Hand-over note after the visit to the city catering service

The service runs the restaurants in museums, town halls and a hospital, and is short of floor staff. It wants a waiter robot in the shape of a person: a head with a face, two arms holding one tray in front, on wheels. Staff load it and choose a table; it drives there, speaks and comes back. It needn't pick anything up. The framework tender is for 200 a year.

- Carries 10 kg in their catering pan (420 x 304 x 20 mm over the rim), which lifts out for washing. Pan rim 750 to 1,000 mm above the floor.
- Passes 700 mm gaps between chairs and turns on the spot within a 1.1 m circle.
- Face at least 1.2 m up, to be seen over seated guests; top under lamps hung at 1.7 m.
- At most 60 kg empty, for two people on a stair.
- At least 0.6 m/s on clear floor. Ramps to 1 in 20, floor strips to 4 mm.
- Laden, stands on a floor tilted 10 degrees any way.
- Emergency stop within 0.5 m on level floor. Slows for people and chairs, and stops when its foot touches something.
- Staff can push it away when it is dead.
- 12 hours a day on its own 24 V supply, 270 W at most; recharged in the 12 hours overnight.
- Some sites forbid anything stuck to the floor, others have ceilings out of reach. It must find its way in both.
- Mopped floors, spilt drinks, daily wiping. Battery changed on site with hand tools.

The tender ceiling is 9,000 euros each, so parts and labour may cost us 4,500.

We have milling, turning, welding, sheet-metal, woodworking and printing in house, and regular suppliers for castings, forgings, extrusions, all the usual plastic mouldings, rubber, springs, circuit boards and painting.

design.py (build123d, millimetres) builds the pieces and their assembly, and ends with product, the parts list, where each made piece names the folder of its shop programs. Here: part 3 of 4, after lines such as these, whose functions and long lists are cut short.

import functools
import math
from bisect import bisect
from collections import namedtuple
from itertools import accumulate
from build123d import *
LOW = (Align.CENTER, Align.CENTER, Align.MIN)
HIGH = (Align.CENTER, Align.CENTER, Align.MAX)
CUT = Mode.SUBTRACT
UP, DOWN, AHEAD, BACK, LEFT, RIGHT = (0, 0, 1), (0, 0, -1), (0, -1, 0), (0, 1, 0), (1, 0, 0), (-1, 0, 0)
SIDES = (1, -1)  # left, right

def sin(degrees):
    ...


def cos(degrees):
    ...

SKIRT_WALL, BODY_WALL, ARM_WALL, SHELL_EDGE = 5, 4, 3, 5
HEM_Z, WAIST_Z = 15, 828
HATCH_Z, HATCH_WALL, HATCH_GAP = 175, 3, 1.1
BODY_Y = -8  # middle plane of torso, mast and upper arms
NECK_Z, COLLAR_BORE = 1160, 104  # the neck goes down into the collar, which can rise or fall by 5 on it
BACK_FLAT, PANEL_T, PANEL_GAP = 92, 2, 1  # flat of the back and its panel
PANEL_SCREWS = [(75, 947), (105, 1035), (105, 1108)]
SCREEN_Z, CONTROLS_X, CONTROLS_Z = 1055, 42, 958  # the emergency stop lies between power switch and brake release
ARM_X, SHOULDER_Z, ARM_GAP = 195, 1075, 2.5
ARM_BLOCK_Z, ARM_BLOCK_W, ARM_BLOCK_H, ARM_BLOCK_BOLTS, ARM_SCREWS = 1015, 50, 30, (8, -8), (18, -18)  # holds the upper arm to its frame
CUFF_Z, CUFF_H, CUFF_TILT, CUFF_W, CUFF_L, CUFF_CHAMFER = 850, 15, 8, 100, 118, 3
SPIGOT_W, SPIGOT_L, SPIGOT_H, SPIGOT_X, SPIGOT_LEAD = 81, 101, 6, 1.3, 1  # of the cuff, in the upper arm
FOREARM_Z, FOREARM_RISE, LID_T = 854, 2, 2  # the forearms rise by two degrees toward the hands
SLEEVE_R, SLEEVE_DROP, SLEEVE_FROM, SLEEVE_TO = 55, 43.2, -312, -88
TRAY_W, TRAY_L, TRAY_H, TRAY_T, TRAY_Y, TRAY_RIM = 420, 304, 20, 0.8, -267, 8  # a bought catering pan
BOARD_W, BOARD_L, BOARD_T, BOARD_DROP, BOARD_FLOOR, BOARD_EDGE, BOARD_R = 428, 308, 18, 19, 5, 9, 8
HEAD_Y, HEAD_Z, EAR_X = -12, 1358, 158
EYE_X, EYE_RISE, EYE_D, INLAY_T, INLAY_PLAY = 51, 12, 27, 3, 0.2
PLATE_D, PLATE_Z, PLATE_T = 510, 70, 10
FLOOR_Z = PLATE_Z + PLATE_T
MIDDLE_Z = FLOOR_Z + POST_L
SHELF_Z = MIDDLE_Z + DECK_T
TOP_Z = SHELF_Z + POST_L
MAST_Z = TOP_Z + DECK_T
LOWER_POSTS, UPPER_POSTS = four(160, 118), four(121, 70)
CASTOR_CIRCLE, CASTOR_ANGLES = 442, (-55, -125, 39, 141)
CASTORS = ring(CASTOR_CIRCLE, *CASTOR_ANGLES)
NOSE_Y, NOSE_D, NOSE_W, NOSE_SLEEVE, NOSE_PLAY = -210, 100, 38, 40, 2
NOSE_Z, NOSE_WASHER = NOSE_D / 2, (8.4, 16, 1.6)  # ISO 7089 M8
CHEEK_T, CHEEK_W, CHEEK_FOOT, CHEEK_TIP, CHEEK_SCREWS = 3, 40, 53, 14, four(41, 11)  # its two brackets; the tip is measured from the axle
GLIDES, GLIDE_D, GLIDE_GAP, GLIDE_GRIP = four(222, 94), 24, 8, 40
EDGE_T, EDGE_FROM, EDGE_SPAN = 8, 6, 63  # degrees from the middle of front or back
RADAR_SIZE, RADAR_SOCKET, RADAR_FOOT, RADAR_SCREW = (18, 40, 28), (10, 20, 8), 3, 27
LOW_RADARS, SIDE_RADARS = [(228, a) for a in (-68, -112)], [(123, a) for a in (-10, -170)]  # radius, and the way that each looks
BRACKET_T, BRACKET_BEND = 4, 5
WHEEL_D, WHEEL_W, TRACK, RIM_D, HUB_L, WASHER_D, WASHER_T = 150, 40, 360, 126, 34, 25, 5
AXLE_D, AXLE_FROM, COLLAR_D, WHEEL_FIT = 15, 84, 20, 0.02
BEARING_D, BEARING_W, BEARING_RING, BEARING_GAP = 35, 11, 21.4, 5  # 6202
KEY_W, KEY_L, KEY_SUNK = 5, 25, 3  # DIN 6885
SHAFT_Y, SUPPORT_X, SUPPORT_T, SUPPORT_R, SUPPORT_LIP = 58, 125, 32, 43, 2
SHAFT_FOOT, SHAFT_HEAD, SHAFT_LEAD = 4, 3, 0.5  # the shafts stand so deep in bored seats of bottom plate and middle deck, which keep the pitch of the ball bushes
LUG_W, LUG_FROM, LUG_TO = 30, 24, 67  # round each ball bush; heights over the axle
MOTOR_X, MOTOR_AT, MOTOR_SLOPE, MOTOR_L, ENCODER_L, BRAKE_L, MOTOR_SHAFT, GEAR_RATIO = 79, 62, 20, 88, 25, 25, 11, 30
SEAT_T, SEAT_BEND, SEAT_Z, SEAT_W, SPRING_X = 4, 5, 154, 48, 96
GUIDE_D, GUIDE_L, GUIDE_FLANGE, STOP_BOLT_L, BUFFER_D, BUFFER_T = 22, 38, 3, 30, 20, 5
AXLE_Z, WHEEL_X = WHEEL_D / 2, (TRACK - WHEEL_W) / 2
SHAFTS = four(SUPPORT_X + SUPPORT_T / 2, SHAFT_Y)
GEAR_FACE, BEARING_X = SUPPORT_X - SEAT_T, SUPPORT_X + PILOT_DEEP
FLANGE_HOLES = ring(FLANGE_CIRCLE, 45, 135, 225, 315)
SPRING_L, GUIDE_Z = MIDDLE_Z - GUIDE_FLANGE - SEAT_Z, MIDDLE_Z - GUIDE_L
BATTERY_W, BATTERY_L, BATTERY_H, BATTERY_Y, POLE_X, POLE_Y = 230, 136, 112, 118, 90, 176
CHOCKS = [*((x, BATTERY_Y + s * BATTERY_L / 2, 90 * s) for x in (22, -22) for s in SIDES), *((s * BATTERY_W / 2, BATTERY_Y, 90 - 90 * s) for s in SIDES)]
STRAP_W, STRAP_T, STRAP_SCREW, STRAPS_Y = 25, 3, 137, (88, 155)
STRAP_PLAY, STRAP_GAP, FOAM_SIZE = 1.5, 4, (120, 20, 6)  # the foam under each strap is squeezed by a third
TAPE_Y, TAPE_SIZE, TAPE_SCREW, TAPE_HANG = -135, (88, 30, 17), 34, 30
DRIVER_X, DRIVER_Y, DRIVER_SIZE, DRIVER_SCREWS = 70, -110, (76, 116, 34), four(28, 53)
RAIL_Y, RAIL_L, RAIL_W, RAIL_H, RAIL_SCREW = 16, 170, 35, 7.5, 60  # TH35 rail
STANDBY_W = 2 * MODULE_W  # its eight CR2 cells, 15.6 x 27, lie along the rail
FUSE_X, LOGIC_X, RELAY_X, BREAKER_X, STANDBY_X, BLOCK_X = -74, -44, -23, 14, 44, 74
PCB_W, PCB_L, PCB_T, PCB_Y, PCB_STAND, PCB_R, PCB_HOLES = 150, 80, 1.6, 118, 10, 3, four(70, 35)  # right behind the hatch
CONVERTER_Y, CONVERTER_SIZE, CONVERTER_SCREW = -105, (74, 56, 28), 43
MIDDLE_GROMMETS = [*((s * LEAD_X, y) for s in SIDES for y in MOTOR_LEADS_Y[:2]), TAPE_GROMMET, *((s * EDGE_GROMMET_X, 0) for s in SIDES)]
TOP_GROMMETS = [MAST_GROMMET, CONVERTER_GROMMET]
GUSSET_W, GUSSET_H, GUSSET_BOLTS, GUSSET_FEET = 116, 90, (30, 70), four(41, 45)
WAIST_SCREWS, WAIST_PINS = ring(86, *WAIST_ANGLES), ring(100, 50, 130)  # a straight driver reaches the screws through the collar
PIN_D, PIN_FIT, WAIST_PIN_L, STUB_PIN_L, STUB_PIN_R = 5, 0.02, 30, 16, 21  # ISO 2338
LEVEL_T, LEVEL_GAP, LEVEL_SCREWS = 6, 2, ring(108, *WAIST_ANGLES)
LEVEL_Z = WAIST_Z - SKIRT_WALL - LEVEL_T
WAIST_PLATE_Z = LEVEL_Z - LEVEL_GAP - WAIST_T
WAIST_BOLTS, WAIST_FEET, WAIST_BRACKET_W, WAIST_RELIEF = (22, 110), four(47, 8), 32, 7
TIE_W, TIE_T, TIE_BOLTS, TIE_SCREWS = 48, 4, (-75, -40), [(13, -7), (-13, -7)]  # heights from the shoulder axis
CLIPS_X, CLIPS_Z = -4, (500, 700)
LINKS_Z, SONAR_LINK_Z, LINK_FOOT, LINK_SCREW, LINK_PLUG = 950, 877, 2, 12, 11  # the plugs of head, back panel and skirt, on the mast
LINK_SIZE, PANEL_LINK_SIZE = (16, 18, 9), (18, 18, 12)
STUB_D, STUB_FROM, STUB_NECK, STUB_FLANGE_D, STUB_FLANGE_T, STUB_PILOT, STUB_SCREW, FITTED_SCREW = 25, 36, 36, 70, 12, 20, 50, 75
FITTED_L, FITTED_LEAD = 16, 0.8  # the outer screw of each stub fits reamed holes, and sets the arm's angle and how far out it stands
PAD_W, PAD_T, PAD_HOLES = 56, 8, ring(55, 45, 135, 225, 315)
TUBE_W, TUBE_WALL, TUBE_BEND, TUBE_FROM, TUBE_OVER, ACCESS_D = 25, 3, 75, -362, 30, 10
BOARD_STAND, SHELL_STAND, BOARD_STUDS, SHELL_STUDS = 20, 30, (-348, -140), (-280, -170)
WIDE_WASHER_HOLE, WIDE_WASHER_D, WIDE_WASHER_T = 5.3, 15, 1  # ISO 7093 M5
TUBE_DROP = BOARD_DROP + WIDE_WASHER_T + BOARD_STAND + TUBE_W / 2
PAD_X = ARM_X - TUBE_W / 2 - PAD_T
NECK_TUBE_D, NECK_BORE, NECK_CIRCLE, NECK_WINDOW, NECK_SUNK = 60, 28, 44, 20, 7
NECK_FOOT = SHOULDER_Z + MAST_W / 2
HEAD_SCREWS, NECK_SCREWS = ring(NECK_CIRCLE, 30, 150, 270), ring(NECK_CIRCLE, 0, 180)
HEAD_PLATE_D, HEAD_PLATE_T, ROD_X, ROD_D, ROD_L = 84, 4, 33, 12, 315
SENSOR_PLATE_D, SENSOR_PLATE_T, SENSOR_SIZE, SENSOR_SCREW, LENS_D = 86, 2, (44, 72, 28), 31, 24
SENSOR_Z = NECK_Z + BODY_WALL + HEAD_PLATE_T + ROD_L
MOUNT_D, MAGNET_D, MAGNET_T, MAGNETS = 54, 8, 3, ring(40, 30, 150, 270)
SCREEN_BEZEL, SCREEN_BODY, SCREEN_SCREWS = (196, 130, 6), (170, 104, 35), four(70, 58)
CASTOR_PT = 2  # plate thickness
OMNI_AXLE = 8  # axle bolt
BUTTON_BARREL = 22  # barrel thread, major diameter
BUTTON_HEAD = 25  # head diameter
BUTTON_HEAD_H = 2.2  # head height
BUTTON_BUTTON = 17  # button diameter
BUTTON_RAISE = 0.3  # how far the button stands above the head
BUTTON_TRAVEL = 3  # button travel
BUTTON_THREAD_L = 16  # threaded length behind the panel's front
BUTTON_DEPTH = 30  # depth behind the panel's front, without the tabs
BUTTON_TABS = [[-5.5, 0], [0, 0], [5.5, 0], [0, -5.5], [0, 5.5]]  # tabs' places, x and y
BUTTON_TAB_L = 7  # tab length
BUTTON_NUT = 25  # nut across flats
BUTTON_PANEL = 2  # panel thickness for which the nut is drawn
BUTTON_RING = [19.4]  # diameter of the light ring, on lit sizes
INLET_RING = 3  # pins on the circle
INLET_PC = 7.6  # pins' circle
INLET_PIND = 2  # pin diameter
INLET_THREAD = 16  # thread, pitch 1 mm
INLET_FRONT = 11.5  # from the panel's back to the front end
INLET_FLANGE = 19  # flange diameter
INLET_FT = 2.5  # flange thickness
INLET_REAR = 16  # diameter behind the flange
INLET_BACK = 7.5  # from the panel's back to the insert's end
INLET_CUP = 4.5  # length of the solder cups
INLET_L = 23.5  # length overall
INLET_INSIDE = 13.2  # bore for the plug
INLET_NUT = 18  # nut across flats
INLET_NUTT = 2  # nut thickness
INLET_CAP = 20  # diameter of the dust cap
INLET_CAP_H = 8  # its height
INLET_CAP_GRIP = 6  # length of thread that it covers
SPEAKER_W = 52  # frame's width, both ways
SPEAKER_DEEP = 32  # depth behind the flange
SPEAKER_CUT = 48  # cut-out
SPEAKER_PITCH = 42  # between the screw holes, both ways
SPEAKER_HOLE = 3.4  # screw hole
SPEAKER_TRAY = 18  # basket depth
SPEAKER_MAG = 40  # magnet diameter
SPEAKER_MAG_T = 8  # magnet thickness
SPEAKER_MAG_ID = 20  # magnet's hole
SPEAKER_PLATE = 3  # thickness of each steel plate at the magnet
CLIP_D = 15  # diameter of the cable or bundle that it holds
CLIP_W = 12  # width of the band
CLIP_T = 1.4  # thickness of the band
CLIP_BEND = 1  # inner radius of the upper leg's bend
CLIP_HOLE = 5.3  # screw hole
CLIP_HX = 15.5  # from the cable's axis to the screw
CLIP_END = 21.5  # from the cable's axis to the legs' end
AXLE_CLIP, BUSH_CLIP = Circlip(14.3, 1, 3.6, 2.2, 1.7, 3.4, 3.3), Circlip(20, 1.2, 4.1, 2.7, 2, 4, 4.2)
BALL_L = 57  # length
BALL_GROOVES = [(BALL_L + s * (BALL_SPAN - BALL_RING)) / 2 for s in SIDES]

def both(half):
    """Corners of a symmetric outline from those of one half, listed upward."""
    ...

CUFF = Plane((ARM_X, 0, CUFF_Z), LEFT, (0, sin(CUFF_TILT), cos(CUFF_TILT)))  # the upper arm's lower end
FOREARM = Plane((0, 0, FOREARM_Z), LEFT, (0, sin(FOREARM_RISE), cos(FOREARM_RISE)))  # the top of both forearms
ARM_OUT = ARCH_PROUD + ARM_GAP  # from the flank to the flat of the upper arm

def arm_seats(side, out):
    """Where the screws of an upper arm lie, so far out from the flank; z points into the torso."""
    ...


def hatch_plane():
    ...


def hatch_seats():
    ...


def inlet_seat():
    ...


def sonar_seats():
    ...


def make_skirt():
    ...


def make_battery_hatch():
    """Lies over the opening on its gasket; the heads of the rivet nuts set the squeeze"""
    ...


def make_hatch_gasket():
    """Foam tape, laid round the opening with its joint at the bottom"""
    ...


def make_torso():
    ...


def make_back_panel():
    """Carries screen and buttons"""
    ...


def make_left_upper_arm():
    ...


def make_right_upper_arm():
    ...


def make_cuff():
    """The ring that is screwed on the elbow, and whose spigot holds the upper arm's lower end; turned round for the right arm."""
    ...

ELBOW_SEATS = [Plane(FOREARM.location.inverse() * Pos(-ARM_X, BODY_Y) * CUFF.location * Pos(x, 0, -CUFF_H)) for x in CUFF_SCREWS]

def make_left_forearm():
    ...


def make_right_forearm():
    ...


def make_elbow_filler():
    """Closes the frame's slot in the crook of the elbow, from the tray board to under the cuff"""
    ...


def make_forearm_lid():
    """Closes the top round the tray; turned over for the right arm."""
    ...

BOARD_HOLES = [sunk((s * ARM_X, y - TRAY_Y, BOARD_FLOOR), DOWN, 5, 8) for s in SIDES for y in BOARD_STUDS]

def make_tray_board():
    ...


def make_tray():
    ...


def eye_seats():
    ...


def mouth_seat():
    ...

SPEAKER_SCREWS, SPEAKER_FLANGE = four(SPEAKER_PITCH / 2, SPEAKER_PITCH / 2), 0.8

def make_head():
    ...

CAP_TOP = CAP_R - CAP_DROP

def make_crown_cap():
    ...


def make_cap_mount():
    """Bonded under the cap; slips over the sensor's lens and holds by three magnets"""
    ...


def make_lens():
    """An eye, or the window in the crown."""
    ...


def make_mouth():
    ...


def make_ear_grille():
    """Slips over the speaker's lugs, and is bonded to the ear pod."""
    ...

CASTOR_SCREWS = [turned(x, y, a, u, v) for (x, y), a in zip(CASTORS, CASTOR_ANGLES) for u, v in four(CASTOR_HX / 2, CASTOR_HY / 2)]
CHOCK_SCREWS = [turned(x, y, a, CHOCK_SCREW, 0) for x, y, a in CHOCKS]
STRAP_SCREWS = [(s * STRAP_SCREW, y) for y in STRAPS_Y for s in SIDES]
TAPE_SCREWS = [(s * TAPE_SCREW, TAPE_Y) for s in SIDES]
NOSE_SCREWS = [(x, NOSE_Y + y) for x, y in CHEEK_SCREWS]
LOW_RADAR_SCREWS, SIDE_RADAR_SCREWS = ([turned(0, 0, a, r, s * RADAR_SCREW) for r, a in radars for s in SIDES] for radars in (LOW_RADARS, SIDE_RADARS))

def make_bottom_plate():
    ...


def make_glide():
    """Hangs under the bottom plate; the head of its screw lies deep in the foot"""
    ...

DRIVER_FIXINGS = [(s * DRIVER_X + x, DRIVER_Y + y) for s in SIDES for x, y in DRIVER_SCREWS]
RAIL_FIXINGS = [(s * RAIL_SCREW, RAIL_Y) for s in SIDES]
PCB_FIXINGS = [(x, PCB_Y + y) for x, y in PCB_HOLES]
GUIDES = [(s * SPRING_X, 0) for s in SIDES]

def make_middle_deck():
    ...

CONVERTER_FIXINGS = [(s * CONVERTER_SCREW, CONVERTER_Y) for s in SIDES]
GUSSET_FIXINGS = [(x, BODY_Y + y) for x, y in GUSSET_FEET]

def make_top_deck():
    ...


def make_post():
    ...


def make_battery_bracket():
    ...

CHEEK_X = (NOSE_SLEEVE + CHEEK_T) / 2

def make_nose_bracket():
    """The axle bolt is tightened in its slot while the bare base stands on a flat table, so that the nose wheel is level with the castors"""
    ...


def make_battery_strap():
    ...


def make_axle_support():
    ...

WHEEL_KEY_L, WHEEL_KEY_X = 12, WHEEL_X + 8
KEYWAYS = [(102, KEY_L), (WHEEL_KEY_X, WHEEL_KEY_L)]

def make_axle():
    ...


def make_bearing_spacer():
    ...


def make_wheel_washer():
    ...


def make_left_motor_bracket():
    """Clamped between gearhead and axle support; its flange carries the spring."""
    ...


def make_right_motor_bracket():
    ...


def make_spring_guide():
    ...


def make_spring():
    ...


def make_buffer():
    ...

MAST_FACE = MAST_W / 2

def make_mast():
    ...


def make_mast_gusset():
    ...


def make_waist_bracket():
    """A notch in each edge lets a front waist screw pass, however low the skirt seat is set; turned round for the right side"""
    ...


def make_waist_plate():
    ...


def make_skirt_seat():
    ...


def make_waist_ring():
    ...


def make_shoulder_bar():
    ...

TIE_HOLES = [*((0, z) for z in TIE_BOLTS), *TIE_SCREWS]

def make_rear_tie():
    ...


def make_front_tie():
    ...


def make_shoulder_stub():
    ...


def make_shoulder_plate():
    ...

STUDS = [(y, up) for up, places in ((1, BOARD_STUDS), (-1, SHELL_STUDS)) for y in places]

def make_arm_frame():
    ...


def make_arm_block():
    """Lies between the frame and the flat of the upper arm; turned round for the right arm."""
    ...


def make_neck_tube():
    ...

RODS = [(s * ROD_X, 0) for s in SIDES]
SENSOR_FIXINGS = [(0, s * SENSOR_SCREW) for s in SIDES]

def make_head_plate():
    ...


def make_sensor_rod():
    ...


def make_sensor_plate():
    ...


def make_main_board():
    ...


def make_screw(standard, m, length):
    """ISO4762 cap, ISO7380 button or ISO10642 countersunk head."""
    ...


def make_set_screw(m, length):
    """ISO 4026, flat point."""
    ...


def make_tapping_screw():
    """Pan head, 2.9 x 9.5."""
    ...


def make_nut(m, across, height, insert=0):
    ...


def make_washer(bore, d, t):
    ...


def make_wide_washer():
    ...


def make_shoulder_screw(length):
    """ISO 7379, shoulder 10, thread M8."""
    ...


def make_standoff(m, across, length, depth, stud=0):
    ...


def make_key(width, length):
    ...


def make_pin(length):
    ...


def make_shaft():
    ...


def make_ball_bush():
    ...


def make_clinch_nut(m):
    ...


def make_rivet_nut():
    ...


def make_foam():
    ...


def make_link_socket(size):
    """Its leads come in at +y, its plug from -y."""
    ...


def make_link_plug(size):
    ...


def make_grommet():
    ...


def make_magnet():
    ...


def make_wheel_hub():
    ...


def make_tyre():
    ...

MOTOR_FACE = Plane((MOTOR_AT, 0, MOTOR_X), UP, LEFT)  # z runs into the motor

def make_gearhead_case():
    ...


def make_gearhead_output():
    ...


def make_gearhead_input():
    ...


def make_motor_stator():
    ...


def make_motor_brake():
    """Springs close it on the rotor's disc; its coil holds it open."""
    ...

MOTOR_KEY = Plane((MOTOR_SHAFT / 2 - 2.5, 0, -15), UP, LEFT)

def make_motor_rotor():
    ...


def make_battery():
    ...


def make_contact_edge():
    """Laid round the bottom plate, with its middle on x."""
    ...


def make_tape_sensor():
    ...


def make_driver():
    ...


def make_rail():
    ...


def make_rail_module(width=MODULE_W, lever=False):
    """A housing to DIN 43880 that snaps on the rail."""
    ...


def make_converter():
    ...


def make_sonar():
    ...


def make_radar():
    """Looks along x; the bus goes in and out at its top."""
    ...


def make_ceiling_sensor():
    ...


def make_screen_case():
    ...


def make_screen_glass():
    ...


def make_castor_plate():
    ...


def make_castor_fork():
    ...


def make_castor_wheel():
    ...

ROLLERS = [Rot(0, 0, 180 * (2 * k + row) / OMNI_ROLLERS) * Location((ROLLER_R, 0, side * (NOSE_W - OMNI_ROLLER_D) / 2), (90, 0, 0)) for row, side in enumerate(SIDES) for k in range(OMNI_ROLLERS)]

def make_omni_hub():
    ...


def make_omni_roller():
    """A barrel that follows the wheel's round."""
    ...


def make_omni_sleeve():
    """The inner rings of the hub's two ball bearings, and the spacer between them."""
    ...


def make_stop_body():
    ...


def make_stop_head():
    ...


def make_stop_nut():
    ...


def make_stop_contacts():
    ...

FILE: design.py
def make_button_body():
    with BuildPart() as body:
        with Locations((0, 0, BUTTON_HEAD_H / 2)):
            Cylinder(BUTTON_HEAD / 2, BUTTON_HEAD_H)
        chamfer(body.edges().sort_by(Axis.Z)[-1], 0.8)
        with Locations((0, 0, -BUTTON_THREAD_L / 2)):
            Cylinder(BUTTON_BARREL / 2, BUTTON_THREAD_L)
        with Locations((0, 0, -BUTTON_DEPTH / 2)):
            Cylinder(BUTTON_BARREL / 2 - 1, BUTTON_DEPTH)  # plastic switch block
        with Locations(*[(x, y, -BUTTON_DEPTH - BUTTON_TAB_L / 2) for x, y in BUTTON_TABS]):
            Box(0.5, 2.2 if BUTTON_BARREL < 14 else 2.8, BUTTON_TAB_L)
        with Locations(*[Location((x, y, -BUTTON_DEPTH - BUTTON_TAB_L + 2), (0, 90, 0)) for x, y in BUTTON_TABS]):
            Cylinder(0.6, 1, mode=CUT)
        for ring in BUTTON_RING:  # light ring round the button
            with Locations((0, 0, BUTTON_HEAD_H)):
                Cylinder(ring / 2, 0.5, mode=CUT)
        with Locations((0, 0, BUTTON_HEAD_H - 2.6 - BUTTON_TRAVEL)):
            Cylinder(BUTTON_BUTTON / 2 + 0.1, 9, align=LOW, mode=CUT)
    return body.part


def make_button_button():
    with BuildPart() as button:
        with Locations((0, 0, BUTTON_HEAD_H - 2.5)):
            Cylinder(BUTTON_BUTTON / 2, 2.5 + BUTTON_RAISE, align=LOW)
        fillet(button.edges().sort_by(Axis.Z)[-1], 0.25)
    return button.part


def make_button_nut():
    with BuildPart() as nut:
        with BuildSketch(Plane.XY.offset(-BUTTON_PANEL)):
            RegularPolygon(BUTTON_NUT / 2, 6, major_radius=False)
            Circle(BUTTON_BARREL / 2 + 0.04, mode=CUT)
        extrude(amount=-3)
    return nut.part


def make_inlet_shell():
    with BuildPart() as shell:
        with BuildSketch(Plane.XY.offset(-INLET_BACK)):
            Circle(INLET_REAR / 2)
        extrude(amount=INLET_BACK)
        with BuildSketch(Plane.XY.offset(-INLET_FT)):
            Circle(INLET_FLANGE / 2)
        extrude(amount=INLET_FT)
        with BuildSketch():
            Circle(INLET_THREAD / 2)
        extrude(amount=INLET_FRONT)
        chamfer(shell.faces().sort_by(Axis.Z)[-1].edges(), 0.4)
        Cylinder(INLET_INSIDE / 2, 3 * INLET_L, mode=CUT)
        with Locations((0, INLET_INSIDE / 2, 0)):  # the slot for the plug's key
            Box(2.2, 1.2, INLET_FRONT + 1, align=LOW, mode=CUT)
    return shell.part


def make_inlet_insert():
    with BuildPart() as insert:
        with Locations((0, 0, -INLET_BACK)):
            Cylinder(INLET_INSIDE / 2, INLET_BACK + 1, align=LOW)
        with PolarLocations(INLET_PC / 2, INLET_RING, start_angle=90 + 180 / INLET_RING):
            Cylinder(INLET_PIND / 2, 3 * INLET_L, mode=CUT)
    return insert.part


def make_inlet_pins():
    with BuildPart() as pins:
        with BuildSketch(Plane.XY.offset(-INLET_BACK - INLET_CUP)) as ends:
            with PolarLocations(INLET_PC / 2, INLET_RING, start_angle=90 + 180 / INLET_RING):
                Circle(INLET_PIND / 2)
        extrude(amount=INLET_L - 2)
        chamfer(pins.faces().group_by(Axis.Z)[-1].edges(), 0.2 * INLET_PIND)
        with BuildSketch(Plane.XY.offset(-INLET_BACK - INLET_CUP)):  # hollow ends for the solder
            with PolarLocations(INLET_PC / 2, INLET_RING, start_angle=90 + 180 / INLET_RING):
                Circle(0.32 * INLET_PIND)
        extrude(amount=INLET_CUP - 0.5, mode=CUT)
    return pins.part


def make_inlet_nut():
    with BuildPart() as nut:
        with BuildSketch(Plane.XY.offset(2)):
            RegularPolygon(INLET_NUT / 2, 6, major_radius=False)
            Circle(INLET_THREAD / 2 + 0.04, mode=CUT)
        extrude(amount=INLET_NUTT)
    return nut.part


def make_inlet_cap():
    with BuildPart() as cap:
        with Locations((0, 0, INLET_FRONT - INLET_CAP_GRIP)):
            Cylinder(INLET_CAP / 2, INLET_CAP_H, align=LOW)
            Cylinder(INLET_THREAD / 2 - 0.1, INLET_CAP_GRIP, align=LOW, mode=CUT)
        with BuildSketch(Plane.XY.offset(INLET_FRONT)):  # tab to pull it by
            SlotCenterPoint((0, -INLET_CAP / 2), (0, -INLET_CAP / 2 - 4), 8)
        extrude(amount=INLET_CAP_H - INLET_CAP_GRIP)
    return cap.part


def make_speaker_frame():
    a, b = SPEAKER_CUT / 2 - 1.5, min(SPEAKER_MAG / 2 + 3, SPEAKER_CUT / 2 - 2)
    with BuildPart() as frame:
        with BuildSketch(Plane.XZ):  # 0.8 mm sheet, pressed to a bowl
            with BuildLine():
                Polyline((0, -SPEAKER_TRAY), (b, -SPEAKER_TRAY), (a + 0.9, 0), (a + 0.9, 0.8), (a, 0.8), (b - 0.9, -SPEAKER_TRAY + 0.8), (0, -SPEAKER_TRAY + 0.8), close=True)
            make_face()
        revolve(axis=Axis.Z)
        with PolarLocations((a + b) / 2, 4):
            with Locations((0, 0, -SPEAKER_TRAY * 0.48)):
                Box(12, SPEAKER_CUT * 0.42, SPEAKER_TRAY * 0.5, mode=CUT)  # windows behind the cone
        with BuildSketch():
            with BuildSketch(mode=Mode.PRIVATE) as rounds:
                Circle(SPEAKER_W / 2)
                with GridLocations(SPEAKER_PITCH, SPEAKER_PITCH, 2, 2):
                    Circle(SPEAKER_HOLE)
            make_hull(rounds.sketch.edges())
            Circle(a, mode=CUT)
            with GridLocations(SPEAKER_PITCH, SPEAKER_PITCH, 2, 2):
                Circle(SPEAKER_HOLE / 2, mode=CUT)
        extrude(amount=0.8)
        with Locations((0, 0, -SPEAKER_TRAY), (0, 0, -SPEAKER_TRAY - SPEAKER_PLATE - SPEAKER_MAG_T)):
            Cylinder(SPEAKER_MAG / 2 - 1, SPEAKER_PLATE, align=HIGH)
        with Locations((0, 0, -SPEAKER_TRAY)):
            Cylinder(SPEAKER_MAG_ID / 2 - 2, SPEAKER_DEEP - SPEAKER_TRAY, align=HIGH)  # the pole
    return frame.part


def make_speaker_magnet():
    with BuildPart() as magnet:
        with Locations((0, 0, -SPEAKER_TRAY - SPEAKER_PLATE)):
            Cylinder(SPEAKER_MAG / 2, SPEAKER_MAG_T, align=HIGH)
            Cylinder(SPEAKER_MAG_ID / 2, SPEAKER_MAG_T, align=HIGH, mode=CUT)
        chamfer(magnet.edges().filter_by(GeomType.CIRCLE), 0.5)
    return magnet.part


def make_speaker_cone():
    a, c, low, roll = SPEAKER_CUT / 2 - 1.5, SPEAKER_MAG_ID / 2 - 1.4, -SPEAKER_TRAY + 2.5, 0.08 * SPEAKER_W
    with BuildPart() as cone:
        with BuildSketch(Plane.XZ):  # edge, half-round roll, cone and dust cap: one curve drawn twice, 0.4 mm apart
            with BuildLine():
                for z in (0.8, 1.2):
                    Line((a + 1.5, z), (a - 0.5, z))
                    ThreePointArc((a - 0.5, z), (a - 0.5 - roll / 2, z + 0.35 * roll), (a - 0.5 - roll, z))
                    Line((a - 0.5 - roll, z), (c, low + z))
                    ThreePointArc((c, low + z), (c / 2, low + z + 0.26 * c), (0, low + z + 0.35 * c))
                Line((a + 1.5, 0.8), (a + 1.5, 1.2))
                Line((0, low + 0.35 * c + 0.8), (0, low + 0.35 * c + 1.2))
            make_face()
        revolve(axis=Axis.Z)
        with BuildSketch(Plane.XY.offset(0.8)):  # the card ring that holds the edge down
            Circle(SPEAKER_W / 2 - 0.5)
            Circle(a + 0.5, mode=CUT)
            with GridLocations(SPEAKER_PITCH, SPEAKER_PITCH, 2, 2):
                Circle(SPEAKER_HOLE, mode=CUT)
        extrude(amount=1.2)
    return cone.part


def make_speaker_terminals():
    inner = SPEAKER_MAG / 2 - 0.9
    long = min(SPEAKER_CUT / 2 - 0.8, SPEAKER_MAG / 2 + 8) - inner  # so that the tags pass the cut-out
    with BuildPart() as terminals:
        with Locations((0, -inner, -SPEAKER_TRAY)):
            Box(10, 2.8, 1, align=(Align.CENTER, Align.MAX, Align.MAX))  # fibre board under the bowl's floor
        with Locations((-3, -inner, -SPEAKER_TRAY - 1), (3, -inner, -SPEAKER_TRAY - 1)):
            Box(2.4, long, 0.5, align=(Align.CENTER, Align.MAX, Align.MAX))
    return terminals.part

def make_clip_band():
    r, b = CLIP_D / 2 + CLIP_T / 2, CLIP_BEND + CLIP_T / 2  # to the middle of the band: the loop, the upper leg's bend
    zl, zu = r + CLIP_T / 2, 1.5 * CLIP_T + 0.2
    fall = math.asin((zl - zu - b) / (r + b))
    xb = (r + b) * math.cos(fall)
    deg = math.degrees(fall)
    with BuildPart() as band:
        with BuildLine(Plane.XZ) as path:
            Line((CLIP_END, CLIP_T / 2), (0, CLIP_T / 2))
            CenterArc((0, zl), r, -90, -270 - deg)
            CenterArc((xb, zu + b), b, 180 - deg, 90 + deg)
            Line((xb, zu), (CLIP_END, zu))
        with BuildSketch(Plane(origin=(CLIP_END, 0, CLIP_T / 2), x_dir=(0, 1, 0), z_dir=(-1, 0, 0))):
            Rectangle(CLIP_W, CLIP_T)
        sweep(path=path.line)
        with Locations((CLIP_HX, 0)):
            Cylinder(CLIP_HOLE / 2, 10, mode=CUT)
        fillet(band.edges().filter_by(Axis.Z).group_by(Axis.X)[-1], 0.4 * CLIP_W)  # the legs' rounded ends
    return band.part


def make_circlip_ring(clip):
    inner = clip.groove / 2  # it sits on the groove's floor
    across = clip.gap / 2 + clip.wide / 2  # from the middle to a plier hole
    with BuildPart() as ring:
        with BuildSketch() as flat:
            with Locations((0, 0.2 * clip.b)):
                Circle(inner + 0.8 * clip.b)  # off centre: the ring thins towards its lugs
            with Locations((-across, -0.6 * inner), (across, -0.6 * inner)):
                Rectangle(clip.wide, inner + clip.lug, align=(Align.CENTER, Align.MAX))
            Circle(inner + clip.lug, mode=Mode.INTERSECT)
            Circle(inner, mode=CUT)
            Rectangle(clip.gap, inner + 2 * clip.lug, align=(Align.CENTER, Align.MAX), mode=CUT)
            fillet(flat.vertices(), 0.15 * clip.b)
            down = math.sqrt((inner + clip.lug - clip.hole) ** 2 - across**2)
            with Locations((-across, -down), (across, -down)):
                Circle(clip.hole / 2, mode=CUT)  # for the pliers
        extrude(amount=clip.t)
    return ring.part


# ================================================================ where the pieces lie
def facing(x, y, z, way, across=None):
    """A place whose z points the given way."""
    return Plane(origin=(x, y, z), x_dir=across, z_dir=way).location


def at(places, z, way=UP):
    return [facing(x, y, z, way, LEFT) for x, y in places]


def drive(side, z=0):
    return facing(side * z, 0, AXLE_Z, (side, 0, 0), (0, -cos(MOTOR_SLOPE), sin(MOTOR_SLOPE)))


def motor(side):
    return drive(side) * MOTOR_FACE.location


def keyway(side, z):
    return drive(side) * facing(AXLE_D / 2 - KEY_SUNK, 0, z, LEFT, UP)


def shoulder(side, x=0):
    return facing(side * x, BODY_Y, SHOULDER_Z, (side, 0, 0), BACK)


def forearm(side, y=0, z=0, way=UP):
    return FOREARM.location * facing(side * ARM_X, y, z, way, LEFT)


def cuff(side):
    return Pos((side - 1) * ARM_X, BODY_Y) * CUFF.location * Rot(0, 0, 90 - 90 * side)


def ear(side):
    return facing(side * EAR_X, HEAD_Y, HEAD_Z, (side, 0, 0), (0, side, 0))


def panel(x, z, out=0):
    """On the outer face of the back panel."""
    return facing(x, BODY_Y + BACK_FLAT + PANEL_GAP + PANEL_T + out, z, BACK, RIGHT)


def point(place, x=0, y=0, z=0):
    return [round(v, 2) for v in (place * Pos(x, y, z)).position]


def way(place, direction=UP):
    return [round(v, 4) for v in Vector(point(place, *Vector(direction) * 1000)).sub(place.position).normalized()]


def copies(name, last, first=1):
    return [f"{name}-{k}" for k in range(first, last + 1)]


def share(name, count, k):
    """The copies that belong to the k-th of several like units."""
    return copies(name, count * k, count * (k - 1) + 1)


def put(what, source=None, travel=40, **more):
    step = {"put": [what] if isinstance(what, str) else what, **more}
    return {**step, "from": list(source), "travel": travel} if source else step


def thread(male, d, pitch, start, end):
    return {"male": male, "d": d, "pitch": pitch, "from": list(start), "to": list(end)}


def cable(d, *corners, start="chassis", finish="black rubber"):
    """Straight runs between corners, each rounded to four diameters."""
    corners = [Vector(c) for c in corners]
    runs = [(b - a).normalized() for a, b in zip(corners, corners[1:])]
    marks = [(corners[0], runs[0])]
    for corner, a, b in zip(corners[1:], runs, runs[1:]):
        reach = 4 * d * math.tan(math.radians(a.get_angle(b)) / 2)
        marks += [(corner - a * reach, a), (corner + b * reach, b)]
    marks.append((corners[-1], runs[-1]))
    marks = [m for k, m in enumerate(marks) if k in (0, len(marks) - 1) or (m[0] - marks[k - 1][0]).dot(m[1]) > 0.5 and (marks[-1][0] - m[0]).length > 0.5]
    return {"d": d, "finish": finish, "through": [["chassis" if k else start, [round(v, 2) for v in p], [round(v, 4) for v in w]] for k, (p, w) in enumerate(marks)]}


if __name__ == "__main__":
    cap_screw, button_screw, sunk_screw = (functools.partial(make_screw, standard) for standard in ("ISO4762", "ISO7380", "ISO10642"))
    lock_nut, rivet_nut = make_nut(6, 10, 5.2, 1.8), make_rivet_nut()
    body, head, board = Pos(0, BODY_Y, 0), Pos(0, HEAD_Y, HEAD_Z), FOREARM.location * Pos(0, TRAY_Y, -BOARD_DROP)
    castors = [Location((x, y, PLATE_Z), (0, 0, -90)) for x, y in CASTORS]
    bearings = [drive(s, z) for s in SIDES for z in (BEARING_X, BEARING_X + BEARING_W + BEARING_GAP)]
    release, stop, power = (panel(x, CONTROLS_Z) for x in (-CONTROLS_X, 0, CONTROLS_X))
    screen, inlet = panel(0, SCREEN_Z), inlet_seat().offset(-0.2).location
    nose, cheeks = facing(0, NOSE_Y, NOSE_Z, LEFT, DOWN), [facing(s * (CHEEK_X + CHEEK_T / 2), NOSE_Y, NOSE_Z, (s, 0, 0)) for s in SIDES]
    edges = [(s, end, 90 * end - s * end * (EDGE_FROM + EDGE_SPAN / 2)) for s in SIDES for end in SIDES]  # side, back or front, and the angle of its middle
    radars = [Rot(0, 0, a) * Pos(r, 0, z) for z, places in ((FLOOR_Z, LOW_RADARS), (MAST_Z, SIDE_RADARS)) for r, a in places]
    mast_bolts = [*(MAST_Z + z for z in GUSSET_BOLTS), *(WAIST_PLATE_Z - d for d in WAIST_BOLTS)]
    clip_y, ring_z, head_floor = BODY_Y + MAST_FACE, WAIST_Z + BODY_WALL, NECK_Z + BODY_WALL
    sensor_top, pcb_z = SENSOR_Z + SENSOR_PLATE_T, SHELF_Z + PCB_STAND
    wide_washer, bush_z = make_wide_washer(), AXLE_Z + (LUG_FROM + LUG_TO - BALL_L) / 2
    bushes = [Location((x, y, bush_z), (0, 0, 90 + math.copysign(90, y))) for x, y in SHAFTS]
    arm_screws, elbow_nuts = [body * seat.location for s in SIDES for seat in arm_seats(s, ARM_OUT)], [forearm(s) * seat.location for s in SIDES for seat in ELBOW_SEATS]
    rear_tie, front_tie = facing(0, clip_y, SHOULDER_Z, BACK, RIGHT), facing(0, BODY_Y - MAST_FACE, SHOULDER_Z, AHEAD, LEFT)
    head_link, sonar_link, panel_link = links = facing(0, clip_y, LINKS_Z, BACK, LEFT), facing(0, BODY_Y - MAST_FACE, SONAR_LINK_Z, AHEAD, LEFT), facing(-MAST_FACE, BODY_Y, LINKS_Z, RIGHT, BACK)

    assembly = Compound(children=[
        Pos(0, 0, PLATE_Z) * make_bottom_plate(),  # Bottom plate-1
        *[Location((x, y, PLATE_Z), (0, 0, a)) * make_castor_plate() for (x, y), a in zip(CASTORS, CASTOR_ANGLES)],  # Castor plate
        *[place * make_castor_fork() for place in castors],  # Castor fork
        *[place * make_castor_wheel() for place in castors],  # Castor wheel
        *[place * button_screw(6, 10) for place in at(CASTOR_SCREWS, PLATE_Z - CASTOR_PT, DOWN)],  # Castor screw
        nose * make_omni_hub(),  # Nose wheel-1
        *[nose * place * make_omni_roller() for place in ROLLERS],  # Nose wheel roller
        nose * make_omni_sleeve(),  # Nose wheel sleeve-1
        *[Location((0, NOSE_Y, PLATE_Z), (0, 0, a)) * make_nose_bracket() for a in (0, 180)],  # Nose bracket
        *[place * button_screw(5, 12) for place in at(NOSE_SCREWS, PLATE_Z - CHEEK_T, DOWN)],  # Nose bracket screw
        *[cheek * make_washer(*NOSE_WASHER) for cheek in cheeks],  # Nose washer
        cheeks[0] * Pos(0, 0, NOSE_WASHER[2]) * cap_screw(OMNI_AXLE, 65),  # Nose bolt-1
        cheeks[1] * Pos(0, 0, NOSE_WASHER[2]) * make_nut(OMNI_AXLE, 13, 6.8, 2.4),  # Nose nut-1
        *[place * make_glide() for place in at(GLIDES, PLATE_Z, DOWN)],  # Glide
        *[place * cap_screw(8, 50) for place in at(GLIDES, PLATE_Z - GLIDE_GRIP, DOWN)],  # Glide screw
        *[place * make_shaft() for place in at(SHAFTS, FLOOR_Z - SHAFT_FOOT)],  # Guide shaft
        *[place * button_screw(6, 16) for place in at(SHAFTS, PLATE_Z, DOWN) + at(SHAFTS, SHELF_Z)],  # Guide shaft screw
        *[Location((0, 0, PLATE_Z), (0, 0, a)) * make_contact_edge() for *_, a in edges],  # Contact edge
        *[place * make_radar() for place in radars],  # Radar
        *[place * button_screw(4, 8) for place in at(LOW_RADAR_SCREWS, FLOOR_Z + RADAR_FOOT) + at(SIDE_RADAR_SCREWS, MAST_Z + RADAR_FOOT)],  # Radar screw
        *[place * make_standoff(4, 7, TAPE_HANG, 10) for place in at(TAPE_SCREWS, PLATE_Z - TAPE_HANG)],  # Tape sensor standoff
        *[place * button_screw(4, 16) for place in at(TAPE_SCREWS, FLOOR_Z)],  # Tape standoff screw
        Pos(0, TAPE_Y, PLATE_Z - TAPE_HANG) * make_tape_sensor(),  # Tape sensor-1
        *[place * button_screw(4, 25) for place in at(TAPE_SCREWS, PLATE_Z - TAPE_HANG - TAPE_SIZE[2], DOWN)],  # Tape sensor screw

        *[facing(s * SUPPORT_X, 0, AXLE_Z, (s, 0, 0), (0, s, 0)) * make_axle_support() for s in SIDES],  # Axle support
        *[place * make_ball_bush() for place in bushes],  # Ball bush
        *[place * Pos(0, 0, z - BUSH_CLIP.t / 2) * make_circlip_ring(BUSH_CLIP) for place in bushes for z in BALL_GROOVES],  # Ball bush circlip
        *[place * make_washer(BEARING_RING, BEARING_D, BEARING_W) for place in bearings],  # Bearing outer ring
        *[place * make_washer(AXLE_D, BEARING_RING, BEARING_W) for place in bearings],  # Bearing inner ring
        *[drive(s, BEARING_X + BEARING_W) * make_bearing_spacer() for s in SIDES],  # Bearing spacer
        *[drive(s) * make_axle() for s in SIDES],  # Axle
        *[drive(s, BEARING_X - AXLE_CLIP.t) * make_circlip_ring(AXLE_CLIP) for s in SIDES],  # Axle circlip
        *[keyway(s, KEYWAYS[0][0]) * make_key(KEY_W, KEY_L) for s in SIDES],  # Gearbox key
        *[keyway(s, WHEEL_KEY_X) * make_key(KEY_W, WHEEL_KEY_L) for s in SIDES],  # Wheel key
        *[drive(s, WHEEL_X) * make_wheel_hub() for s in SIDES],  # Wheel centre
        *[drive(s, WHEEL_X) * make_tyre() for s in SIDES],  # Tyre
        *[drive(s, WHEEL_X + HUB_L) * make_wheel_washer() for s in SIDES],  # Wheel washer
        *[drive(s, WHEEL_X + HUB_L + WASHER_T) * cap_screw(6, 20) for s in SIDES],  # Wheel screw
        Pos(0, 0, AXLE_Z) * make_left_motor_bracket(),  # Left motor bracket-1
        Pos(0, 0, AXLE_Z) * make_right_motor_bracket(),  # Right motor bracket-1
        *[drive(s) * make_gearhead_case() for s in SIDES],  # Gearbox case
        *[drive(s) * make_gearhead_output() for s in SIDES],  # Gearbox output
        *[motor(s) * make_gearhead_input() for s in SIDES],  # Gearbox input
        *[drive(s, SUPPORT_X + SUPPORT_T) * Pos(x, y) * cap_screw(5, 45) for s in SIDES for x, y in FLANGE_HOLES],  # Gearbox screw
        *[motor(s) * make_motor_stator() for s in SIDES],  # Motor stator
        *[motor(s) * make_motor_brake() for s in SIDES],  # Motor brake
        *[motor(s) * make_motor_rotor() for s in SIDES],  # Motor rotor
        *[motor(s) * MOTOR_KEY.location * make_key(4, 16) for s in SIDES],  # Motor key
        *[motor(s) * Pos(x, y, 7) * cap_screw(4, 16) for s in SIDES for x, y in FLANGE_HOLES],  # Motor screw
        *[place * make_spring() for place in at(GUIDES, SEAT_Z)],  # Spring
        *[place * make_spring_guide() for place in at(GUIDES, GUIDE_Z)],  # Spring guide
        *[place * make_buffer() for place in at(GUIDES, GUIDE_Z - BUFFER_T)],  # Bump buffer
        *[place * make_buffer() for place in at(GUIDES, GUIDE_Z - STOP_BOLT_L)],  # Droop buffer
        *[place * make_shoulder_screw(STOP_BOLT_L) for place in at(GUIDES, GUIDE_Z, DOWN)],  # Stop bolt
        *[place * button_screw(8, 20) for place in at(GUIDES, SHELF_Z)],  # Spring guide screw

        Pos(0, BATTERY_Y, FLOOR_Z) * make_battery(),  # Battery-1
        *[Location((x, y, FLOOR_Z), (0, 0, a)) * make_battery_bracket() for x, y, a in CHOCKS],  # Battery bracket
        *[place * button_screw(5, 12) for place in at(CHOCK_SCREWS, FLOOR_Z + BRACKET_T)],  # Battery bracket screw
        *[Pos(0, y, FLOOR_Z) * make_battery_strap() for y in STRAPS_Y],  # Battery strap
        *[Pos(0, y, FLOOR_Z + BATTERY_H + STRAP_GAP) * make_foam() for y in STRAPS_Y],  # Battery foam
        *[place * button_screw(5, 12) for place in at(STRAP_SCREWS, FLOOR_Z + STRAP_T)],  # Battery strap screw
        *[place * make_post() for place in at(LOWER_POSTS, FLOOR_Z) + at(UPPER_POSTS, SHELF_Z)],  # Post
        *[place * sunk_screw(8, 25) for place in at(LOWER_POSTS, PLATE_Z, DOWN)],  # Post foot screw
        *[place * button_screw(8, 20) for place in at(LOWER_POSTS, SHELF_Z) + at(UPPER_POSTS, MIDDLE_Z, DOWN) + at(UPPER_POSTS, MAST_Z)],  # Post screw
        Pos(0, 0, MIDDLE_Z) * make_middle_deck(),  # Middle deck-1
        Pos(0, 0, TOP_Z) * make_top_deck(),  # Top deck-1
        *[place * make_grommet() for place in at(MIDDLE_GROMMETS, MIDDLE_Z) + at(TOP_GROMMETS, TOP_Z)],  # Grommet
        *[Pos(s * DRIVER_X, DRIVER_Y, SHELF_Z) * make_driver() for s in SIDES],  # Motor driver
        *[place * button_screw(4, 8) for place in at(DRIVER_FIXINGS, SHELF_Z + 3)],  # Driver screw
        Pos(0, RAIL_Y, SHELF_Z) * make_rail(),  # Rail-1
        *[place * button_screw(4, 6) for place in at(RAIL_FIXINGS, SHELF_Z + 1)],  # Rail screw
        Pos(FUSE_X, RAIL_Y, SHELF_Z) * make_rail_module(),  # Fuse-1
        Pos(LOGIC_X, RAIL_Y, SHELF_Z) * make_rail_module(),  # Logic fuse-1
        Pos(RELAY_X, RAIL_Y, SHELF_Z) * make_rail_module(),  # Relay-1
        Pos(BREAKER_X, RAIL_Y, SHELF_Z) * make_rail_module(lever=True),  # Breaker-1
        Pos(STANDBY_X, RAIL_Y, SHELF_Z) * make_rail_module(STANDBY_W),  # Standby battery-1
        Pos(BLOCK_X, RAIL_Y, SHELF_Z) * make_rail_module(),  # Distribution block-1
        *[place * make_standoff(3, 5.5, PCB_STAND, 6, 6) for place in at(PCB_FIXINGS, SHELF_Z)],  # Board standoff
        Pos(0, PCB_Y, pcb_z) * make_main_board(),  # Main board-1
        *[place * button_screw(3, 6) for place in at(PCB_FIXINGS, pcb_z + PCB_T)],  # Board screw
        Pos(0, CONVERTER_Y, MAST_Z) * make_converter(),  # Converter-1
        *[place * button_screw(4, 8) for place in at(CONVERTER_FIXINGS, MAST_Z + 3)],  # Converter screw

        body * Pos(0, 0, MAST_Z) * make_mast(),  # Mast-1
        *[body * Location((0, 0, MAST_Z), (0, 0, a)) * make_mast_gusset() for a in (0, 180)],  # Mast gusset
        *[place * cap_screw(6, 20) for place in at(GUSSET_FIXINGS, MAST_Z + BRACKET_T)],  # Gusset bolt
        *[place * lock_nut for place in at(GUSSET_FIXINGS, TOP_Z, DOWN)],  # Gusset nut
        *[body * Location((0, 0, WAIST_PLATE_Z), (0, 0, a)) * make_waist_bracket() for a in (0, 180)],  # Waist bracket
        *[facing(MAST_FACE + BRACKET_T, BODY_Y, z, LEFT) * cap_screw(6, 60) for z in mast_bolts],  # Mast bolt
        *[facing(-MAST_FACE - BRACKET_T, BODY_Y, z, RIGHT) * lock_nut for z in mast_bolts],  # Mast nut
        body * Pos(0, 0, WAIST_PLATE_Z) * make_waist_plate(),  # Waist plate-1
        *[body * place * make_pin(WAIST_PIN_L) for place in at(WAIST_PINS, WAIST_PLATE_Z + 1)],  # Waist pin
        *[body * place * button_screw(5, 10) for place in at(WAIST_FEET, WAIST_PLATE_Z - BRACKET_T, DOWN)],  # Waist plate screw
        body * Pos(0, 0, LEVEL_Z) * make_skirt_seat(),  # Skirt seat-1
        *[body * place * make_set_screw(6, LEVEL_T + LEVEL_GAP) for place in at(LEVEL_SCREWS, LEVEL_Z + LEVEL_T)],  # Levelling screw
        *[facing(CLIPS_X, clip_y, z, BACK, LEFT) * make_clip_band() for z in CLIPS_Z],  # Cable clip
        *[facing(CLIPS_X + CLIP_HX, clip_y + 2 * CLIP_T + 0.2, z, BACK) * button_screw(5, 8) for z in CLIPS_Z],  # Cable clip screw
        *[link * make_link_socket(LINK_SIZE) for link in links[:2]],  # Harness socket
        *[link * make_link_plug(LINK_SIZE) for link in links[:2]],  # Harness plug
        panel_link * make_link_socket(PANEL_LINK_SIZE),  # Panel socket-1
        panel_link * make_link_plug(PANEL_LINK_SIZE),  # Panel plug-1
        *[link * Pos(s * LINK_SCREW, 0, LINK_FOOT) * button_screw(3, 6) for link in links for s in SIDES],  # Harness socket screw
        body * Pos(0, 0, ring_z) * make_waist_ring(),  # Waist ring-1
        *[body * place * cap_screw(6, 30) for place in at(WAIST_SCREWS, ring_z + BRACKET_T)],  # Waist screw
        body * Pos(0, 0, SHOULDER_Z) * make_shoulder_bar(),  # Shoulder bar-1
        rear_tie * make_rear_tie(),  # Rear tie-1
        front_tie * make_front_tie(),  # Front tie-1
        *[front_tie * Pos(x, y, TIE_T) * make_clinch_nut(6) for x, y in TIE_HOLES],  # Tie nut
        *[rear_tie * Pos(x, y, TIE_T) * cap_screw(6, 55) for x, y in TIE_HOLES],  # Tie bolt

        Pos(0, 0, 0) * make_skirt(),  # Skirt-1
        *[seat.location * make_sonar() for seat in sonar_seats()],  # Sonar
        *[seat.location * rivet_nut for seat in hatch_seats()],  # Hatch rivet nut
        hatch_plane().location * make_battery_hatch(),  # Battery hatch-1
        Pos(0, 0, 0) * make_hatch_gasket(),  # Hatch gasket-1
        *[seat.offset(HATCH_GAP + HATCH_WALL + 0.08).location * button_screw(5, 20) for seat in hatch_seats()],  # Hatch screw
        inlet * make_inlet_shell(),  # Charging socket-1
        inlet * make_inlet_insert(),  # Charging socket insert-1
        inlet * make_inlet_pins(),  # Charging socket pins-1
        inlet * Pos(0, 0, HATCH_WALL - 1.8) * make_inlet_nut(),  # Charging socket nut-1
        inlet * make_inlet_cap(),  # Charging socket cap-1

        body * make_torso(),  # Torso-1
        *[panel(x, z, -PANEL_T - PANEL_GAP) * rivet_nut for x, z in both(PANEL_SCREWS)],  # Panel rivet nut
        panel(0, 0, -PANEL_T) * make_back_panel(),  # Back panel-1
        *[panel(x, z) * button_screw(5, 20) for x, z in both(PANEL_SCREWS)],  # Panel screw
        screen * make_screen_case(),  # Touch screen-1
        screen * make_screen_glass(),  # Touch screen glass-1
        *[screen * place * button_screw(3, 6) for place in at(SCREEN_SCREWS, -PANEL_T, DOWN)],  # Screen screw
        stop * make_stop_body(),  # Emergency stop-1
        stop * make_stop_head(),  # Emergency stop head-1
        stop * make_stop_nut(),  # Emergency stop nut-1
        stop * make_stop_contacts(),  # Emergency stop contacts-1
        power * make_button_body(),  # Power switch-1
        power * make_button_button(),  # Power switch button-1
        power * make_button_nut(),  # Power switch nut-1
        release * make_button_body(),  # Brake release-1
        release * make_button_button(),  # Brake release button-1
        release * make_button_nut(),  # Brake release nut-1

        *[shoulder(s) * make_shoulder_stub() for s in SIDES],  # Shoulder stub
        *[shoulder(s) * Pos(STUB_PIN_R, 0, PAD_X - STUB_FLANGE_T) * make_pin(STUB_PIN_L) for s in SIDES],  # Shoulder pin
        *[facing(s * STUB_SCREW, clip_y, SHOULDER_Z, BACK) * cap_screw(8, 30) for s in SIDES],  # Stub screw
        *[facing(s * FITTED_SCREW, clip_y - FITTED_L, SHOULDER_Z, BACK) * make_shoulder_screw(FITTED_L) for s in SIDES],  # Fitted screw
        *[shoulder(s, PAD_X) * make_shoulder_plate() for s in SIDES],  # Shoulder plate
        *[shoulder(s) * place * cap_screw(6, 20) for s in SIDES for place in at(PAD_HOLES, PAD_X - STUB_FLANGE_T, DOWN)],  # Shoulder screw
        *[forearm(s) * make_arm_frame() for s in SIDES],  # Arm frame
        *[body * Rot(0, 0, 90 - 90 * s) * make_arm_block() for s in SIDES],  # Arm block
        *[facing(s * (ARM_X + TUBE_W / 2), BODY_Y, ARM_BLOCK_Z + z, (s, 0, 0)) * cap_screw(5, 35) for s in SIDES for z in ARM_BLOCK_BOLTS],  # Arm block screw
        body * make_left_upper_arm(),  # Left upper arm-1
        body * make_right_upper_arm(),  # Right upper arm-1
        *[place * wide_washer for place in arm_screws],  # Upper arm washer
        *[place * Pos(0, 0, WIDE_WASHER_T) * button_screw(5, 12) for place in arm_screws],  # Upper arm screw
        *[cuff(s) * make_cuff() for s in SIDES],  # Cuff
        *[place * rivet_nut for place in elbow_nuts],  # Elbow rivet nut
        *[place * Pos(0, 0, CUFF_H + SPIGOT_H) * cap_screw(5, 35) for place in elbow_nuts],  # Cuff screw
        forearm(1) * make_left_forearm(),  # Left forearm-1
        forearm(-1) * make_right_forearm(),  # Right forearm-1
        *[forearm(s) * make_elbow_filler() for s in SIDES],  # Elbow filler
        *[forearm(s, 0, LID_T * (s < 0)) * Rot(0, 90 - 90 * s, 0) * make_forearm_lid() for s in SIDES],  # Forearm lid
        *[forearm(s, y, -TUBE_DROP - TUBE_W / 2, DOWN) * make_standoff(5, 8, SHELL_STAND, 12) for s in SIDES for y in SHELL_STUDS],  # Forearm standoff
        *[forearm(s, y, -SLEEVE_DROP - SLEEVE_R, DOWN) * wide_washer for s in SIDES for y in SHELL_STUDS],  # Forearm washer
        *[forearm(s, y, -SLEEVE_DROP - SLEEVE_R - WIDE_WASHER_T, DOWN) * button_screw(5, 12) for s in SIDES for y in SHELL_STUDS],  # Forearm screw
        *[forearm(s, y, TUBE_W / 2 - TUBE_DROP) * make_standoff(5, 8, BOARD_STAND, 10) for s in SIDES for y in BOARD_STUDS],  # Tray standoff
        *[forearm(s, y, up * (TUBE_W / 2 - TUBE_WALL) - TUBE_DROP, (0, 0, -up)) * cap_screw(5, 10) for s in SIDES for y, up in STUDS],  # Standoff screw
        *[forearm(s, y, -BOARD_DROP, DOWN) * wide_washer for s in SIDES for y in BOARD_STUDS],  # Tray board washer
        board * make_tray_board(),  # Tray board-1
        *[board * Pos(hole.at) * sunk_screw(5, 12) for hole in BOARD_HOLES],  # Tray board screw
        board * Pos(0, 0, BOARD_FLOOR) * make_tray(),  # Tray-1

        Pos(0, 0, NECK_FOOT) * make_neck_tube(),  # Neck tube-1
        *[place * cap_screw(6, 70) for place in at(NECK_SCREWS, NECK_Z - NECK_SUNK)],  # Neck screw
        head * make_head(),  # Head-1
        Pos(0, 0, head_floor) * make_head_plate(),  # Head plate-1
        *[place * cap_screw(5, 20) for place in at(HEAD_SCREWS, head_floor + HEAD_PLATE_T)],  # Head screw
        *[head * seat.offset(-INLAY_T - 0.3).location * make_lens() for seat in eye_seats()],  # Eye
        head * mouth_seat().offset(-INLAY_T - 0.1).location * make_mouth(),  # Mouth-1
        *[ear(s) * make_speaker_frame() for s in SIDES],  # Speaker
        *[ear(s) * make_speaker_magnet() for s in SIDES],  # Speaker magnet
        *[ear(s) * make_speaker_cone() for s in SIDES],  # Speaker cone
        *[ear(s) * make_speaker_terminals() for s in SIDES],  # Speaker terminals
        *[ear(s) * place * make_tapping_screw() for s in SIDES for place in at(SPEAKER_SCREWS, SPEAKER_FLANGE)],  # Speaker screw
        *[ear(s) * make_ear_grille() for s in SIDES],  # Ear grille
        *[place * make_sensor_rod() for place in at(RODS, SENSOR_Z - ROD_L)],  # Sensor rod
        *[place * sunk_screw(4, 12) for place in at(RODS, head_floor, DOWN)],  # Rod foot screw
        *[place * button_screw(4, 8) for place in at(RODS, sensor_top)],  # Rod top screw
        Pos(0, HEAD_Y, SENSOR_Z) * make_sensor_plate(),  # Sensor plate-1
        Pos(0, HEAD_Y, SENSOR_Z) * make_ceiling_sensor(),  # Ceiling sensor-1

        *[Pos(0, HEAD_Y, 0) * place * button_screw(3, 6) for place in at(SENSOR_FIXINGS, sensor_top)],  # Ceiling sensor screw
        head * make_crown_cap(),  # Crown cap-1
        head * Pos(0, 0, CAP_TOP - INLAY_T - 0.3) * make_lens(),  # Crown window-1
        Pos(0, HEAD_Y, sensor_top) * make_cap_mount(),  # Cap mount-1
        *[Pos(0, HEAD_Y, 0) * place * make_magnet() for place in at(MAGNETS, sensor_top)],  # Cap magnet
    ])

    # ---------------------------------------------------------------- pieces
    WHITE, BLUE, NAVY, BLACK = "#f4f3ee paint", "#1478c8 paint", "#12307c plastic", "black plastic"
    BAR, SHEET, ZINC_SHEET = "aluminium 6061-T6", "aluminium 5052-H32", "galvanised steel DX51D"
    made = {
        ("PA6", WHITE): ["Skirt", "Torso", "Head", "Left upper arm", "Right upper arm"],
        ("PA6", BLUE): ["Left forearm", "Right forearm"],
        ("PA6", BLACK): ["Glide"],
        ("ABS", WHITE): ["Crown cap", "Battery hatch"],
        ("ABS", "#f4f3ee plastic"): ["Forearm lid"],
        ("ABS", BLUE): ["Cuff"],
        ("PA12", BLUE): ["Ear grille", "Elbow filler"],
        ("PETG", "white plastic"): ["Cap mount"],
        ("acrylic", NAVY): ["Eye", "Crown window"],
        ("acrylic", "#1478c8 plastic"): ["Mouth"],
        ("rubber", "black rubber"): ["Bump buffer", "Droop buffer"],
        ("plywood", "oak"): ["Tray board"],
        ("FR4", "green plastic"): ["Main board"],
        ("spring steel", "blackened steel"): ["Spring"],
        ("steel C45", "steel"): ["Axle"],
        ("mild steel S235", "zinc steel"): ["Wheel washer"],
        (BAR, "aluminium"): ["Bottom plate", "Middle deck", "Top deck", "Post", "Axle support", "Bearing spacer", "Spring guide", "Mast", "Waist plate", "Skirt seat", "Waist ring", "Shoulder bar",
                             "Rear tie", "Front tie", "Shoulder stub", "Shoulder plate", "Arm frame", "Arm block", "Neck tube", "Head plate", "Sensor rod"],
        (SHEET, "aluminium"): ["Left motor bracket", "Right motor bracket", "Battery bracket", "Battery strap", "Nose bracket", "Mast gusset", "Waist bracket"],
        (SHEET, WHITE): ["Back panel"],
        (ZINC_SHEET, "zinc steel"): ["Sensor plate"]}
    folders = {"Eye": "lens", "Crown window": "lens", "Bump buffer": "buffer", "Droop buffer": "buffer"}
    standard = {
        "ISO7380 M3x6": ["Board screw", "Screen screw", "Ceiling sensor screw", "Harness socket screw"], "TAPPING 2.9x9.5": ["Speaker screw"], "ISO7380 M4x6": ["Rail screw"],
        "ISO7380 M4x8": ["Driver screw", "Converter screw", "Radar screw", "Rod top screw"], "ISO7380 M4x16": ["Tape standoff screw"], "ISO7380 M4x25": ["Tape sensor screw"],
        "ISO7380 M5x8": ["Cable clip screw"], "ISO7380 M5x10": ["Waist plate screw"], "ISO7380 M5x12": ["Battery bracket screw", "Battery strap screw", "Nose bracket screw", "Forearm screw", "Upper arm screw"],
        "ISO7380 M5x20": ["Hatch screw", "Panel screw"], "ISO7380 M6x10": ["Castor screw"], "ISO7380 M6x16": ["Guide shaft screw"], "ISO7380 M8x20": ["Post screw", "Spring guide screw"],
        "ISO10642 M4x12": ["Rod foot screw"], "ISO10642 M5x12": ["Tray board screw"], "ISO10642 M8x25": ["Post foot screw"], "ISO2338 5x16": ["Shoulder pin"], "ISO2338 5x30": ["Waist pin"],
        "ISO4762 M4x16": ["Motor screw"], "ISO4762 M5x10": ["Standoff screw"], "ISO4762 M5x20": ["Head screw"], "ISO4762 M5x35": ["Arm block screw", "Cuff screw"], "ISO4762 M5x45": ["Gearbox screw"],
        "ISO4762 M6x20": ["Wheel screw", "Gusset bolt", "Shoulder screw"], "ISO4762 M6x30": ["Waist screw"], "ISO4762 M6x55": ["Tie bolt"], "ISO4762 M6x60": ["Mast bolt"], "ISO4762 M6x70": ["Neck screw"],
        "ISO4762 M8x30": ["Stub screw"], "ISO4762 M8x50": ["Glide screw"], "ISO4762 M8x65": ["Nose bolt"], "ISO4026 M6x8": ["Levelling screw"], "ISO7040 M6": ["Gusset nut", "Mast nut"], "ISO7040 M8": ["Nose nut"], "ISO7089 M8": ["Nose washer"], "CLINCH M6": ["Tie nut"],
        "BEARING 6202": ["Bearing outer ring", "Bearing inner ring"], "MAGNET 8x3": ["Cap magnet"]}

    def unit(name, **parts):
        """A bought unit; each part is (material, finish, grams, threads ...)."""
        return {part.replace("_", " "): {"bought": name, "material": material, "finish": finish, "grams": grams, **({"threads": threads} if threads else {})}
                for part, (material, finish, grams, *threads) in parts.items()}

    def along_z(male, d, pitch, start, end, x=0, y=0):
        return thread(male, d, pitch, (x, y, start), (x, y, end))

    STEEL, PLATED, MOULDED = ("steel", "steel"), ("steel", "zinc steel"), ("PA6", BLACK)
    rivet_nut_data, shoulder_thread = (*PLATED, 2.21, along_z(False, 5, 0.8, -9, -14.5)), along_z(True, 8, 1.25, -2.8, -13)
    bought = {
        **unit("swivel castor, top plate 60 x 60, 50 x 20 rubber, 40 kg", Castor_plate=(*PLATED, 86), Castor_fork=(*PLATED, 93), Castor_wheel=("rubber", "dark grey rubber", 33)),
        **unit("omni wheel 100 x 38, two rows of 9 rubber rollers, ball bearings, bore 8, 40 kg",
               Nose_wheel=("aluminium", "aluminium", 170), Nose_wheel_roller=("rubber", "dark grey rubber", 6), Nose_wheel_sleeve=(*STEEL, 20)),
        **unit("drive wheel 150 x 40, polyurethane on cast iron, bore 15 H7 with keyway, 250 kg", Wheel_centre=("cast iron", "grey paint", 1750), Tyre=("TPU", "#c8802c plastic", 240)),
        **unit("brushless servo motor 24 V 100 W, 3000 rpm, 0.32 N m, frame 60, with 1000-line encoder and spring-applied brake 0.08 N m, 24 V 3 W",
               Motor_stator=("aluminium", "black paint", 780), Motor_brake=("steel", "black paint", 170), Motor_rotor=(*STEEL, 450)),
        **unit("right-angle hypoid gearbox 30:1, frame 60, hollow shaft 15, 20 N m",
               Gearbox_case=("aluminium", "aluminium", 900, *(along_z(False, 5, 0.8, GEAR_FACE, GEAR_FACE - 12, x, y) for x, y in FLANGE_HOLES),
                             *(thread(False, 4, 0.7, point(MOTOR_FACE.location, x, y), point(MOTOR_FACE.location, x, y, -12)) for x, y in FLANGE_HOLES)),
               Gearbox_output=(*STEEL, 300), Gearbox_input=(*STEEL, 80)),
        **unit("lithium battery 24 V 30 Ah, with protection board, thermistor and fused charging port", Battery=("steel", "blue paint", 7000)),
        **unit("self-adhesive foam tape 20 x 6, soft EPDM, 120 long", Battery_foam=("foam", "black rubber", 1.5)),
        **unit("self-adhesive foam gasket tape 8 x 1.6, closed-cell EPDM, 950 long", Hatch_gasket=("foam", "black rubber", 2)),
        **unit("servo driver 24 V, 8 A, 15 A peak, RS-485, with enable input", Motor_driver=("aluminium", "black paint", 350)),
        **unit("mounting rail TH35 x 7.5, 170 long", Rail=(*PLATED, 55)),
        **unit("rail fuse holder 10 x 38 with fuse 25 A, push-in terminals", Fuse=("PA6", "light grey plastic", 65)),
        **unit("rail fuse holder 10 x 38 with fuse 4 A, push-in terminals", Logic_fuse=("PA6", "light grey plastic", 65)),
        **unit("rail relay, coil 24 V 2 W, contact breaks 32 A at 30 V DC, push-in terminals", Relay=("PA6", "light grey plastic", 130)),
        **unit("rail circuit breaker 20 A, 60 V DC, push-in terminals", Breaker=("PA6", "white plastic", 110)),
        **unit("rail battery module 24 V 0.8 Ah, eight CR2 primary cells, with protection fuse, push-in terminals", Standby_battery=("PA6", "light grey plastic", 135)),
        **unit("rail distribution block, two poles, 40 A, push-in terminals", Distribution_block=("PA6", "grey plastic", 80)),
        **unit("potted DC converter 24 V to 12 V 3 A", Converter=("aluminium", "aluminium", 190)),
        **unit("pressure-sensitive contact edge 10 x 8, EPDM, self-adhesive, 280 long, with 8k2 end resistor", Contact_edge=("rubber EPDM", "black rubber", 21)),
        **unit("radar obstacle sensor 60 GHz, 24 V 1 W, 120 x 60 degrees, range 3 m, RS-485, for use behind a plastic cover", Radar=("PBT-GF30", BLACK, 35)),
